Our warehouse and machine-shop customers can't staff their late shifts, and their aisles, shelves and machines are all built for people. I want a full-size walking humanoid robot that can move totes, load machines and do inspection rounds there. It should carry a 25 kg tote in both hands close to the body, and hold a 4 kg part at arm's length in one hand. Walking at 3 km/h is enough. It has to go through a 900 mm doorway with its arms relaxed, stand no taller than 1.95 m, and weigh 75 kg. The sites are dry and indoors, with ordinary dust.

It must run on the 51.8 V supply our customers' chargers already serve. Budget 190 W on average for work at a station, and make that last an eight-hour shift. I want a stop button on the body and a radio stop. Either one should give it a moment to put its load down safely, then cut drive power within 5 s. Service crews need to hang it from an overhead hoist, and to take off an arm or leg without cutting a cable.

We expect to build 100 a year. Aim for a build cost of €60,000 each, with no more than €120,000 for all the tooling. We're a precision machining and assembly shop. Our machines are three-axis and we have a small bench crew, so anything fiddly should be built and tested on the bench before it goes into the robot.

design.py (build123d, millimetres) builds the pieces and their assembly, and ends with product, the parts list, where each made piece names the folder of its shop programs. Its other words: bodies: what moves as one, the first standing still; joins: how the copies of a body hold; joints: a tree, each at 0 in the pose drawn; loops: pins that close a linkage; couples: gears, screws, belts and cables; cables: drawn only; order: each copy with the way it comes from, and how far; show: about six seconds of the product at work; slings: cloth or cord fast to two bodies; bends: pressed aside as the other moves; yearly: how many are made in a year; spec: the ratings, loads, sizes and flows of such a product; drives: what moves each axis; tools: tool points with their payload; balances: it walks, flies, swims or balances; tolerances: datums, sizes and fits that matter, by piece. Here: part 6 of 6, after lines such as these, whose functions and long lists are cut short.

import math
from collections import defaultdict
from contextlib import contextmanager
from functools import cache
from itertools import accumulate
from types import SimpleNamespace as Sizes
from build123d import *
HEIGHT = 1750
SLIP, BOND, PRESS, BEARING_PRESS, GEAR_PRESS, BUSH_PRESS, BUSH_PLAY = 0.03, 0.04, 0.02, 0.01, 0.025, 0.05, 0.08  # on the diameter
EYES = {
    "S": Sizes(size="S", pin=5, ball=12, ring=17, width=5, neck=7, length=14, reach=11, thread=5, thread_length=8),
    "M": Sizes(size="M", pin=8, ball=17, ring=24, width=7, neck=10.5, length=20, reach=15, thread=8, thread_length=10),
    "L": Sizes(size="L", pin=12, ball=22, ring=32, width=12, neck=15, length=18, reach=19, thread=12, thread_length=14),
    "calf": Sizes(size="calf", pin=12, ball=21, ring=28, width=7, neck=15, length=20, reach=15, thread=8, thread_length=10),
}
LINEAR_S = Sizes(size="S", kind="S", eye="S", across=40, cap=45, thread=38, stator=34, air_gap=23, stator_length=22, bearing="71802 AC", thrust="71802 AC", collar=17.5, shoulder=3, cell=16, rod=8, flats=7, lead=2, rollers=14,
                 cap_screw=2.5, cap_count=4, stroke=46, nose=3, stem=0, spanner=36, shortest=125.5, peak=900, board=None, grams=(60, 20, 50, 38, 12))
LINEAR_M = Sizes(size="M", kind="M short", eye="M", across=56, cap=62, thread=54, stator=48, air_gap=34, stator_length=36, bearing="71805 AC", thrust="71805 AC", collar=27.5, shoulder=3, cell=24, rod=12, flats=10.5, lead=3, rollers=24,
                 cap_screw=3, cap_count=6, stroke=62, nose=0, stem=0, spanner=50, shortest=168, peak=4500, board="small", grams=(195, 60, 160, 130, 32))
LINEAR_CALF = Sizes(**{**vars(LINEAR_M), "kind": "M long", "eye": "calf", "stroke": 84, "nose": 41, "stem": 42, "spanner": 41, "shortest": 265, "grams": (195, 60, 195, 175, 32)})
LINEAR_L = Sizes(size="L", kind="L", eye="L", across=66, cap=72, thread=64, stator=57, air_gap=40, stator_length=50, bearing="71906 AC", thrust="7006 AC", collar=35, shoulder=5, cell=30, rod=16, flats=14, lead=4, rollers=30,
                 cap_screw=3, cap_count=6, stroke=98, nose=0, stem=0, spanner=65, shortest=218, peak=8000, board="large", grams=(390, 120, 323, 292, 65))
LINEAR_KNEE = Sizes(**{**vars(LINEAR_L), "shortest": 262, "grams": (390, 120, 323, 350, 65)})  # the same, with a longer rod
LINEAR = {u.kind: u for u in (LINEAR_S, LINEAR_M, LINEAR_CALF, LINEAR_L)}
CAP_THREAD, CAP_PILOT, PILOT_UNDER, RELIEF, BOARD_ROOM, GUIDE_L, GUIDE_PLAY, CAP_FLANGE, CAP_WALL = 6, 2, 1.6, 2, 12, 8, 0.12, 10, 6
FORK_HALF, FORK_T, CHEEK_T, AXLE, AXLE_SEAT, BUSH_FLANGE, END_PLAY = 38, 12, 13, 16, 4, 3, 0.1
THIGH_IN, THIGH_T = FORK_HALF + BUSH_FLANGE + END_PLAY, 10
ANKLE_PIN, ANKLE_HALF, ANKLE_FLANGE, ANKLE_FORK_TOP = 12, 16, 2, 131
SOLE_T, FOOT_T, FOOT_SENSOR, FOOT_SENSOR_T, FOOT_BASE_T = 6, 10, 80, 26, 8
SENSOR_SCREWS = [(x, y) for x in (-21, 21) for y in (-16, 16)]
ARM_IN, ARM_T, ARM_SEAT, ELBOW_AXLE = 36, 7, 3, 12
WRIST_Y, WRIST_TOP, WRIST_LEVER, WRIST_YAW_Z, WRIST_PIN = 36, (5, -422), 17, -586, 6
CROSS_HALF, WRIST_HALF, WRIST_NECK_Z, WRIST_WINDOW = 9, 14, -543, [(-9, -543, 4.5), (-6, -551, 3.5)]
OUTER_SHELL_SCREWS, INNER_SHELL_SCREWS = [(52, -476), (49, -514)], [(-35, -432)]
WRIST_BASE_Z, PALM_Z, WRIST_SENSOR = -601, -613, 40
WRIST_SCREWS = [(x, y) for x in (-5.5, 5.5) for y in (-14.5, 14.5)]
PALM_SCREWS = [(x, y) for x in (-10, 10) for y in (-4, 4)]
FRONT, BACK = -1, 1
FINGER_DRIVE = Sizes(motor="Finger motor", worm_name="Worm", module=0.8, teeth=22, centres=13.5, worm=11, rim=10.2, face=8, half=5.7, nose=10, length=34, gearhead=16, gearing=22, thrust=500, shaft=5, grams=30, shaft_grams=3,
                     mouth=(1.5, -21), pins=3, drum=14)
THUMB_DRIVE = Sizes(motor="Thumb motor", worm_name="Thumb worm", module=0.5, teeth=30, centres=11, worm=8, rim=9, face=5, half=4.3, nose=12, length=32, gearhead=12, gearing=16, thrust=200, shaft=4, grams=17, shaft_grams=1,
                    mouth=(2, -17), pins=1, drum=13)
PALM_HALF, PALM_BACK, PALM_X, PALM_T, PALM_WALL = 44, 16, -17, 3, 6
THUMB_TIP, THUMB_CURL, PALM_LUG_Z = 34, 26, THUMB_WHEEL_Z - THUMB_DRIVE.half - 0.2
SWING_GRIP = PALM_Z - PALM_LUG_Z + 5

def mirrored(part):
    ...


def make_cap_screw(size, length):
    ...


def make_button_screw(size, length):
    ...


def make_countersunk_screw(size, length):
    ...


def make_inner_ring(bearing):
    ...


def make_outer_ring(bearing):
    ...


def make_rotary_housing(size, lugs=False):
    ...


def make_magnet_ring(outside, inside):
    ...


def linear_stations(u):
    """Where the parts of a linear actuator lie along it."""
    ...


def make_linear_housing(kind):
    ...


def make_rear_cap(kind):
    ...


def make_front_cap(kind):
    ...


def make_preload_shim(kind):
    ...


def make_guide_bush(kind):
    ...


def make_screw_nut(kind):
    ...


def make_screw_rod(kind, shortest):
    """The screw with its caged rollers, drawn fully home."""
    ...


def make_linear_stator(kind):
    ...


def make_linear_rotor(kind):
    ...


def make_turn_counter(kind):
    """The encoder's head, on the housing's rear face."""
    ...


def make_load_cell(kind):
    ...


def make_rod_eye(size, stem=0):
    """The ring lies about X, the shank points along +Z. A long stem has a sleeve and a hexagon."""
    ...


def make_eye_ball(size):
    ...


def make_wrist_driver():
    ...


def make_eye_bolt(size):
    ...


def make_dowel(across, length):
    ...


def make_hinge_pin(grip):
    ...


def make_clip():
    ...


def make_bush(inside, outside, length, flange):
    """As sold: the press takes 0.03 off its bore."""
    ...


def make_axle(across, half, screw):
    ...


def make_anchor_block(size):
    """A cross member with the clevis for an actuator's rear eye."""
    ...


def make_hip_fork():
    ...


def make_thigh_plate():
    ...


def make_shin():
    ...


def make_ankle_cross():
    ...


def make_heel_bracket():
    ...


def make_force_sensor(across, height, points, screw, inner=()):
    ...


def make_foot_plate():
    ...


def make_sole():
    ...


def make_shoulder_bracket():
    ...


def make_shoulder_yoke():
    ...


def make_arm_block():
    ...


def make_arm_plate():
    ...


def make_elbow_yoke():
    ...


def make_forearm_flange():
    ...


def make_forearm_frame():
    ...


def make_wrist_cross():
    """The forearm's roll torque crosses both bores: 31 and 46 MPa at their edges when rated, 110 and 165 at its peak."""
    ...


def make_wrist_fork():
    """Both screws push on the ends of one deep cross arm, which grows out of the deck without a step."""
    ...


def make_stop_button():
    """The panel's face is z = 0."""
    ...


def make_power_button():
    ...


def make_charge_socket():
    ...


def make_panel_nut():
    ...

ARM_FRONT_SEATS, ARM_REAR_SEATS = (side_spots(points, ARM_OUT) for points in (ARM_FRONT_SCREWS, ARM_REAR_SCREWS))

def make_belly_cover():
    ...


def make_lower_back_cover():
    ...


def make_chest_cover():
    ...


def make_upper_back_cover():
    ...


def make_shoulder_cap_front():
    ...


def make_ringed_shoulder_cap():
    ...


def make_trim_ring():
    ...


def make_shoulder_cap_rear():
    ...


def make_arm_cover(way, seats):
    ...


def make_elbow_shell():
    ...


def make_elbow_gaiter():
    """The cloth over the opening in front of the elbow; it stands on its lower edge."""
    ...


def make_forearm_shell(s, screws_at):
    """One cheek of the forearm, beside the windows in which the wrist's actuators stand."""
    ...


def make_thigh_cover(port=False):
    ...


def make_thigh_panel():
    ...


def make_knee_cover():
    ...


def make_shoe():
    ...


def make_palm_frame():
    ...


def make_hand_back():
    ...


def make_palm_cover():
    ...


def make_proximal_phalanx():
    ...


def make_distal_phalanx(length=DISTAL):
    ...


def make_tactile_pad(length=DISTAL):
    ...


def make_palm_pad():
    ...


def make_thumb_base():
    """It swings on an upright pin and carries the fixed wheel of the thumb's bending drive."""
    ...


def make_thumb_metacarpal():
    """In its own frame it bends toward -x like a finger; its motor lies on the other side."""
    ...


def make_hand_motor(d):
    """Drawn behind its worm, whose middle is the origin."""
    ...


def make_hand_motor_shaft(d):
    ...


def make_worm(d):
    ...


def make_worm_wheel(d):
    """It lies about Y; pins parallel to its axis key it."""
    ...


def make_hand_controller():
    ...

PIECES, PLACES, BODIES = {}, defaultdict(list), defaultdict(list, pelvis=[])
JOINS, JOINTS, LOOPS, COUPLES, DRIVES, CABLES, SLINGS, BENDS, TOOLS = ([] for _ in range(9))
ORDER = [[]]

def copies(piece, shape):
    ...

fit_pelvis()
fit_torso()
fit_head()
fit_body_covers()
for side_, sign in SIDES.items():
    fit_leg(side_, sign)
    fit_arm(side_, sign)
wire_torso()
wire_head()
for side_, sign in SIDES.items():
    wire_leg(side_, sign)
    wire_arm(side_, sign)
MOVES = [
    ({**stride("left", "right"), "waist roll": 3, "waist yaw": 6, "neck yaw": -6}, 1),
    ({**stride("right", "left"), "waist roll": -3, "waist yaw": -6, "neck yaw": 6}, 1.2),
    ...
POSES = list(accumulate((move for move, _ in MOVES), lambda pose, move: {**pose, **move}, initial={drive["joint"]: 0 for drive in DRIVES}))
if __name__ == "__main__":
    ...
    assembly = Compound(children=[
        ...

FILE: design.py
        *copies("Lower back cover", make_lower_back_cover()),  # Lower back cover
        *copies("Stop button", make_stop_button()),  # Stop button

        *copies("Panel nut", make_panel_nut()),  # Panel nut
        *copies("Power button", make_power_button()),  # Power button
        *copies("Charge socket", make_charge_socket()),  # Charge socket
        *copies("Belly cover", make_belly_cover()),  # Belly cover
        *copies("Upper back cover", make_upper_back_cover()),  # Upper back cover
        *copies("Chest cover", make_chest_cover()),  # Chest cover
        *copies("Hip fork", make_hip_fork()),  # Hip fork
        *copies("Bush 16x22", make_bush(AXLE, AXLE + 6, CHEEK_T, BUSH_FLANGE)),  # Bush 16x22
        *copies("Leg axle", make_axle(AXLE, THIGH_IN + AXLE_SEAT, 6)),  # Leg axle
        *copies("Linear housing L", make_linear_housing("L")),  # Linear housing L
        *copies("Roller screw nut L", make_screw_nut("L")),  # Roller screw nut L
        *copies("Roller screw rod 16x218", make_screw_rod("L", LINEAR_L.shortest)),  # Roller screw rod 16x218
        *copies("Linear motor rotor L", make_linear_rotor("L")),  # Linear motor rotor L
        *copies("Linear motor stator L", make_linear_stator("L")),  # Linear motor stator L
        *copies("Bearing 71906 AC inner ring", make_inner_ring("71906 AC")),  # Bearing 71906 AC inner ring
        *copies("Bearing 71906 AC outer ring", make_outer_ring("71906 AC")),  # Bearing 71906 AC outer ring
        *copies("Bearing 7006 AC inner ring", make_inner_ring("7006 AC")),  # Bearing 7006 AC inner ring
        *copies("Bearing 7006 AC outer ring", make_outer_ring("7006 AC")),  # Bearing 7006 AC outer ring
        *copies("Nut encoder ring L", make_magnet_ring(35, 30 + BOND)),  # Nut encoder ring L
        *copies("Nut encoder head L", make_turn_counter("L")),  # Nut encoder head L
        *copies("Front cap L", make_front_cap("L")),  # Front cap L
        *copies("Preload shim L", make_preload_shim("L")),  # Preload shim L
        *copies("Guide bush L", make_guide_bush("L")),  # Guide bush L
        *copies("Rear cap L", make_rear_cap("L")),  # Rear cap L
        *copies("Load cell L", make_load_cell("L")),  # Load cell L
        *copies("Cap screw M3x20, thread lock", make_cap_screw(3, 20)),  # Cap screw M3x20, thread lock
        *copies("Rod eye L", make_rod_eye("L")),  # Rod eye L
        *copies("Rod eye ball L", make_eye_ball("L")),  # Rod eye ball L
        *copies("Pin 12x50", make_dowel(12, 50)),  # Pin 12x50
        *copies("Thigh anchor block", make_anchor_block("L")),  # Thigh anchor block
        *copies("Thigh anchor pin", make_axle(EYES["L"].pin, THIGH_IN + AXLE_SEAT, 6)),  # Thigh anchor pin
        *copies("Shin", make_shin()),  # Shin
        *copies("Roller screw rod 16x262", make_screw_rod("L", LINEAR_KNEE.shortest)),  # Roller screw rod 16x262
        *copies("Pin 12x40", make_dowel(12, 40)),  # Pin 12x40
        *copies("Thigh plate right", mirrored(make_thigh_plate())),  # Thigh plate right
        *copies("Countersunk screw M6x16, thread lock", make_countersunk_screw(6, 16)),  # Countersunk screw M6x16, thread lock
        *copies("Countersunk screw M5x20, thread lock", make_countersunk_screw(5, 20)),  # Countersunk screw M5x20, thread lock
        *copies("Thigh plate left", make_thigh_plate()),  # Thigh plate left
        *copies("Foot plate", make_foot_plate()),  # Foot plate
        *copies("Ankle force sensor", make_force_sensor(FOOT_SENSOR, FOOT_SENSOR_T, SENSOR_SCREWS, 5)),  # Ankle force sensor
        *copies("Sole", make_sole()),  # Sole
        *copies("Heel bracket", make_heel_bracket()),  # Heel bracket
        *copies("Ankle cross", make_ankle_cross()),  # Ankle cross
        *copies("Bush 12x16", make_bush(ANKLE_PIN, ANKLE_PIN + 4, 10, ANKLE_FLANGE)),  # Bush 12x16
        *copies("Pin 12x55", make_dowel(12, 55)),  # Pin 12x55
        *copies("Shoe", make_shoe()),  # Shoe
        *copies("Pin 12x60", make_dowel(12, 60)),  # Pin 12x60
        *copies("Linear housing M long", make_linear_housing("M long")),  # Linear housing M long
        *copies("Roller screw nut M long", make_screw_nut("M long")),  # Roller screw nut M long
        *copies("Roller screw rod 12x265", make_screw_rod("M long", LINEAR_CALF.shortest)),  # Roller screw rod 12x265
        *copies("Linear motor rotor M", make_linear_rotor("M short")),  # Linear motor rotor M
        *copies("Linear motor stator M", make_linear_stator("M short")),  # Linear motor stator M
        *copies("Bearing 71805 AC inner ring", make_inner_ring("71805 AC")),  # Bearing 71805 AC inner ring
        *copies("Bearing 71805 AC outer ring", make_outer_ring("71805 AC")),  # Bearing 71805 AC outer ring
        *copies("Nut encoder ring M", make_magnet_ring(30, 25 + BOND)),  # Nut encoder ring M
        *copies("Nut encoder head M", make_turn_counter("M short")),  # Nut encoder head M
        *copies("Front cap M long", make_front_cap("M long")),  # Front cap M long
        *copies("Preload shim M", make_preload_shim("M short")),  # Preload shim M
        *copies("Guide bush M", make_guide_bush("M short")),  # Guide bush M
        *copies("Rear cap M", make_rear_cap("M short")),  # Rear cap M
        *copies("Load cell M", make_load_cell("M short")),  # Load cell M
        *copies("Rod eye M", make_rod_eye("M")),  # Rod eye M
        *copies("Rod eye ball M", make_eye_ball("M")),  # Rod eye ball M
        *copies("Rod eye calf", make_rod_eye("calf")),  # Rod eye calf
        *copies("Rod eye ball calf", make_eye_ball("calf")),  # Rod eye ball calf
        *copies("Rod eye calf long", make_rod_eye("calf", LINEAR_CALF.stem)),  # Rod eye calf long
        *copies("Rod eye ball calf long", make_eye_ball("calf")),  # Rod eye ball calf long
        *copies("Shoulder screw calf, thread lock", make_eye_bolt("calf")),  # Shoulder screw calf, thread lock
        *copies("Knee cover", make_knee_cover()),  # Knee cover
        *copies("Thigh cover left", make_thigh_cover()),  # Thigh cover left
        *copies("Thigh panel left", make_thigh_panel()),  # Thigh panel left
        *copies("Thigh panel right", mirrored(make_thigh_panel())),  # Thigh panel right
        *copies("Shoulder bracket left", make_shoulder_bracket()),  # Shoulder bracket left
        *copies("Rotary housing M", make_rotary_housing("M")),  # Rotary housing M
        *copies("Cap screw M3x50, thread lock", make_cap_screw(3, 50)),  # Cap screw M3x50, thread lock
        *copies("Shoulder yoke", make_shoulder_yoke()),  # Shoulder yoke
        *copies("Arm block", make_arm_block()),  # Arm block
        *copies("Elbow yoke", make_elbow_yoke()),  # Elbow yoke
        *copies("Elbow axle", make_axle(ELBOW_AXLE, ARM_IN + ARM_SEAT, 4)),  # Elbow axle
        *copies("Linear housing M short", make_linear_housing("M short")),  # Linear housing M short
        *copies("Roller screw nut M short", make_screw_nut("M short")),  # Roller screw nut M short
        *copies("Roller screw rod 12x168", make_screw_rod("M short", LINEAR_M.shortest)),  # Roller screw rod 12x168
        *copies("Front cap M short", make_front_cap("M short")),  # Front cap M short
        *copies("Pin 8x36", make_dowel(8, 36)),  # Pin 8x36
        *copies("Arm anchor block", make_anchor_block("M")),  # Arm anchor block
        *copies("Arm anchor pin", make_axle(EYES["M"].pin, ARM_IN + ARM_SEAT, 4)),  # Arm anchor pin
        *copies("Arm plate left", make_arm_plate()),  # Arm plate left
        *copies("Countersunk screw M4x12, thread lock", make_countersunk_screw(4, 12)),  # Countersunk screw M4x12, thread lock
        *copies("Arm plate right", mirrored(make_arm_plate())),  # Arm plate right
        *copies("Arm front cover", make_arm_cover(FRONT, ARM_FRONT_SEATS)),  # Arm front cover
        *copies("Elbow shell", make_elbow_shell()),  # Elbow shell
        *copies("Elbow gaiter", make_elbow_gaiter()),  # Elbow gaiter
        *copies("Forearm flange", make_forearm_flange()),  # Forearm flange
        *copies("Forearm frame", make_forearm_frame()),  # Forearm frame
        *copies("Cap screw M5x35, thread lock", make_cap_screw(5, 35)),  # Cap screw M5x35, thread lock
        *copies("Forearm outer shell", make_forearm_shell(1, OUTER_SHELL_SCREWS)),  # Forearm outer shell
        *copies("Forearm inner shell", make_forearm_shell(-1, INNER_SHELL_SCREWS)),  # Forearm inner shell
        *copies("Palm frame left", make_palm_frame()),  # Palm frame left
        *copies("Worm wheel", make_worm_wheel(FINGER_DRIVE)),  # Worm wheel
        *copies("Finger motor", make_hand_motor(FINGER_DRIVE)),  # Finger motor
        *copies("Finger motor shaft", make_hand_motor_shaft(FINGER_DRIVE)),  # Finger motor shaft
        *copies("Worm", make_worm(FINGER_DRIVE)),  # Worm
        *copies("Thumb worm wheel", make_worm_wheel(THUMB_DRIVE)),  # Thumb worm wheel
        *copies("Thumb motor", make_hand_motor(THUMB_DRIVE)),  # Thumb motor
        *copies("Thumb motor shaft", make_hand_motor_shaft(THUMB_DRIVE)),  # Thumb motor shaft
        *copies("Thumb worm", make_worm(THUMB_DRIVE)),  # Thumb worm
        *copies("Proximal phalanx", make_proximal_phalanx()),  # Proximal phalanx
        *copies("Pin 2x16", make_dowel(2, 16)),  # Pin 2x16
        *copies("Distal phalanx", make_distal_phalanx()),  # Distal phalanx
        *copies("Pin 3x16", make_dowel(3, 16)),  # Pin 3x16
        *copies("Tactile pad", make_tactile_pad()),  # Tactile pad
        *copies("Hinge pin 3x88", make_hinge_pin(2 * PALM_HALF)),  # Hinge pin 3x88
        *copies("E-clip", make_clip()),  # E-clip
        *copies("Cap screw M2x4, thread lock", make_cap_screw(2, 4)),  # Cap screw M2x4, thread lock
        *copies("Palm cover left", make_palm_cover()),  # Palm cover left
        *copies("Button screw M3x6, thread lock", make_button_screw(3, 6)),  # Button screw M3x6, thread lock
        *copies("Thumb base", make_thumb_base()),  # Thumb base
        *copies("Pin 2x12", make_dowel(2, 12)),  # Pin 2x12
        *copies("Thumb metacarpal", make_thumb_metacarpal()),  # Thumb metacarpal
        *copies("Thumb tip", make_distal_phalanx(THUMB_TIP)),  # Thumb tip
        *copies("Thumb tactile pad", make_tactile_pad(THUMB_TIP)),  # Thumb tactile pad
        *copies("Pin 3x20", make_dowel(3, 20)),  # Pin 3x20
        *copies("Hinge pin 3x38", make_hinge_pin(SWING_GRIP)),  # Hinge pin 3x38
        *copies("Hand controller left", make_hand_controller()),  # Hand controller left
        *copies("Cap screw M2x6, thread lock", make_cap_screw(2, 6)),  # Cap screw M2x6, thread lock
        *copies("Hand back left", make_hand_back()),  # Hand back left
        *copies("Palm pad left", make_palm_pad()),  # Palm pad left
        *copies("Wrist force sensor", make_force_sensor(WRIST_SENSOR, WRIST_BASE_Z - PALM_Z, WRIST_SCREWS, 4, PALM_SCREWS)),  # Wrist force sensor
        *copies("Wrist fork", make_wrist_fork()),  # Wrist fork
        *copies("Wrist cross", make_wrist_cross()),  # Wrist cross
        *copies("Pin 6x26", make_dowel(WRIST_PIN, 26)),  # Pin 6x26
        *copies("Pin 6x28", make_dowel(WRIST_PIN, 2 * WRIST_HALF)),  # Pin 6x28
        *copies("Linear housing S", make_linear_housing("S")),  # Linear housing S
        *copies("Roller screw nut S", make_screw_nut("S")),  # Roller screw nut S
        *copies("Roller screw rod 8x126", make_screw_rod("S", LINEAR_S.shortest)),  # Roller screw rod 8x126
        *copies("Linear motor rotor S", make_linear_rotor("S")),  # Linear motor rotor S
        *copies("Linear motor stator S", make_linear_stator("S")),  # Linear motor stator S
        *copies("Bearing 71802 AC inner ring", make_inner_ring("71802 AC")),  # Bearing 71802 AC inner ring
        *copies("Bearing 71802 AC outer ring", make_outer_ring("71802 AC")),  # Bearing 71802 AC outer ring
        *copies("Nut encoder ring S", make_magnet_ring(20, 15 + BOND)),  # Nut encoder ring S
        *copies("Nut encoder head S", make_turn_counter("S")),  # Nut encoder head S
        *copies("Front cap S", make_front_cap("S")),  # Front cap S
        *copies("Preload shim S", make_preload_shim("S")),  # Preload shim S
        *copies("Guide bush S", make_guide_bush("S")),  # Guide bush S
        *copies("Rear cap S", make_rear_cap("S")),  # Rear cap S
        *copies("Load cell S", make_load_cell("S")),  # Load cell S
        *copies("Wrist driver", make_wrist_driver()),  # Wrist driver
        *copies("Cap screw M2.5x20, thread lock", make_cap_screw(2.5, 20)),  # Cap screw M2.5x20, thread lock
        *copies("Rod eye S", make_rod_eye("S")),  # Rod eye S
        *copies("Rod eye ball S", make_eye_ball("S")),  # Rod eye ball S
        *copies("Shoulder screw S, thread lock", make_eye_bolt("S")),  # Shoulder screw S, thread lock
        *copies("Shoulder cap front left", make_shoulder_cap_front()),  # Shoulder cap front left
        *copies("Shoulder cap rear left", make_shoulder_cap_rear()),  # Shoulder cap rear left
        *copies("Arm rear cover", make_arm_cover(BACK, ARM_REAR_SEATS)),  # Arm rear cover
        *copies("Thigh cover right", make_thigh_cover(port=True)),  # Thigh cover right
        *copies("Shoulder bracket right", mirrored(make_shoulder_bracket())),  # Shoulder bracket right
        *copies("Palm frame right", mirrored(make_palm_frame())),  # Palm frame right
        *copies("Palm cover right", mirrored(make_palm_cover())),  # Palm cover right
        *copies("Hand controller right", mirrored(make_hand_controller())),  # Hand controller right
        *copies("Hand back right", mirrored(make_hand_back())),  # Hand back right
        *copies("Palm pad right", mirrored(make_palm_pad())),  # Palm pad right
        *copies("Shoulder cap front right", make_ringed_shoulder_cap()),  # Shoulder cap front right
        *copies("Shoulder cap rear right", mirrored(make_shoulder_cap_rear())),  # Shoulder cap rear right
        *copies("Trim ring", make_trim_ring()),  # Trim ring
    ])

product = {
    "name": "Forerunner K2 humanoid robot",
    "yearly": 100,
    "pieces": PIECES, "bodies": BODIES, "joins": JOINS, "joints": JOINTS, "loops": LOOPS, "couples": COUPLES, "drives": DRIVES, "slings": SLINGS, "bends": BENDS, "tools": TOOLS,
    # Rail 51.8 V (58.8 V full), 60 A peak: battery, 80 A fuse, contactor, power board. There it branches, each branch fused:
    #   two legs 30 A, side by side in the trunk (4 x 2.5 mm2 in ETFE) as far as the hip junction, which fuses the three roll drivers and the waist's yaw driver, and feeds the gyroscope and both leg cables (2 x 2.5 mm2);
    #   two arm cables 15 A (2 x 1.5 mm2); the neck cable 5 A; the chopper 7.5 A. The contactor closes 1 s after its coil is fed, when 10 ohms have charged the bus.
    # The chopper burns what braking feeds back, in bursts of 12.5 A under 0.3 s. If its switch fails shut, its fuse or its 130 C cut-out opens the branch, and its fault contact tells the motion computer to stop.
    # The battery has no leads: it mates with a touch-proof drawer connector in the spine plate (two contacts of 100 A, two of 30 A for charging, and small ones for on/off), and is parted by pulling it out.
    # A second red lead, from behind the main fuse, keeps the board's battery stud live: it feeds the converter through 10 A, and the stop loop, coil and precharge through 2 A.
    # Rail 24 V, 12 A: converter; for both computers, the switch and the safety relay. It stays in the torso: drivers, hands and ankle sensors make their own low voltages from the bus.
    # The power button switches the battery's own protection board; the charge socket leads straight to that board (30 A, 2 x 4 mm2).
    # Each limb's cable has two plugs in the torso: power on the power board, and its CAN FD pair on the EtherCAT switch.
    # Each CAN FD pair has 120 ohms at both ends, and none in a driver: an arm's in the switch and the hand controller; the neck's in the switch and across the pitch unit's plug;
    # the trunk's, which runs from foot to foot, in the two ankle sensors, with the switch's own turned off.
    # Each of the 30 actuators holds its driver (large: 20 A, 40 A for 1 s; small: 10 A, 30 A for 1 s; wrist: 3 A), which takes no more from the bus than its plug and its 1.5 mm2 bear: 15 A, 30 A for 1 s.
    # A rotary one reads two encoders and lifts its brake from the bus; their difference is the flexspline's wind-up, which stands for a torque sensor
    # A screw's reads its load cell and the nut's multi-turn encoder, so every joint knows its place at switch-on. A knee's 150 N m take 17 A in its motor.
    # A limb's cable is made in lengths, which plug into the tees at neck, shoulder, upper arm and forearm, and into the thigh's connector; the actuators' leads are joined to their length on the bench.
    # The XT30 and XT60 plugs are soldered on there too, and pass no bore. The end of a length that goes through a hollow joint carries bare crimp contacts, 3 across, which click into their housing afterwards and come out with a release tool.
    # Each hand controller drives six motors (0.5 A) and reads six pads and the wrist sensor.
    # The camera cable (USB 3, 5 V 2 A) runs from the perception computer to the camera, and on to the microphone bar and its speakers. The computer has its own fan.
    # Red, black and yellow wires are single cores; every other cable is sheathed and holds its own return. Splices, ties, ferrules and the finger encoders' ribbons are not drawn
    # The stop is of category 1. The button or the radio remote trips the safety relay, which tells the motion computer to set its load down and kneel, and opens the contactor 3 s later whatever that does:
    # drives and hands are dead, the rotary brakes fall, and the computers stay on. The screws have no brakes: for service and trials the robot hangs by its two eye bolts.
    # Of the 190 W, logic, drivers and lifted brakes take 120: eight hours are a shift at a station, with resting axes on their brakes. Walking without a pause, it runs about four.
    "cables": CABLES,
    # A front cap's pilot sets the nut's two bearings in line
    "tolerances": {f"{piece} {kind}": {"features": [{"at": [(u.thread - PILOT_UNDER - less) / 2, 0, linear_stations(u).tube_end - CAP_PILOT / 2], "size": size}]}
                   for kind, u in LINEAR.items() for piece, less, size in (("Linear housing", SLIP, "h6"), ("Front cap", 0, "H6"))},
    "order": ORDER[0],
    "balances": True,
    "show": [{"move": pose, "seconds": seconds} for pose, (_, seconds) in zip(POSES[1:], MOVES)],
    "spec": {"size": [None, None, HEIGHT], "grams": 75000, "volts": 51.8, "watts": 190, "run_hours": 8},
}
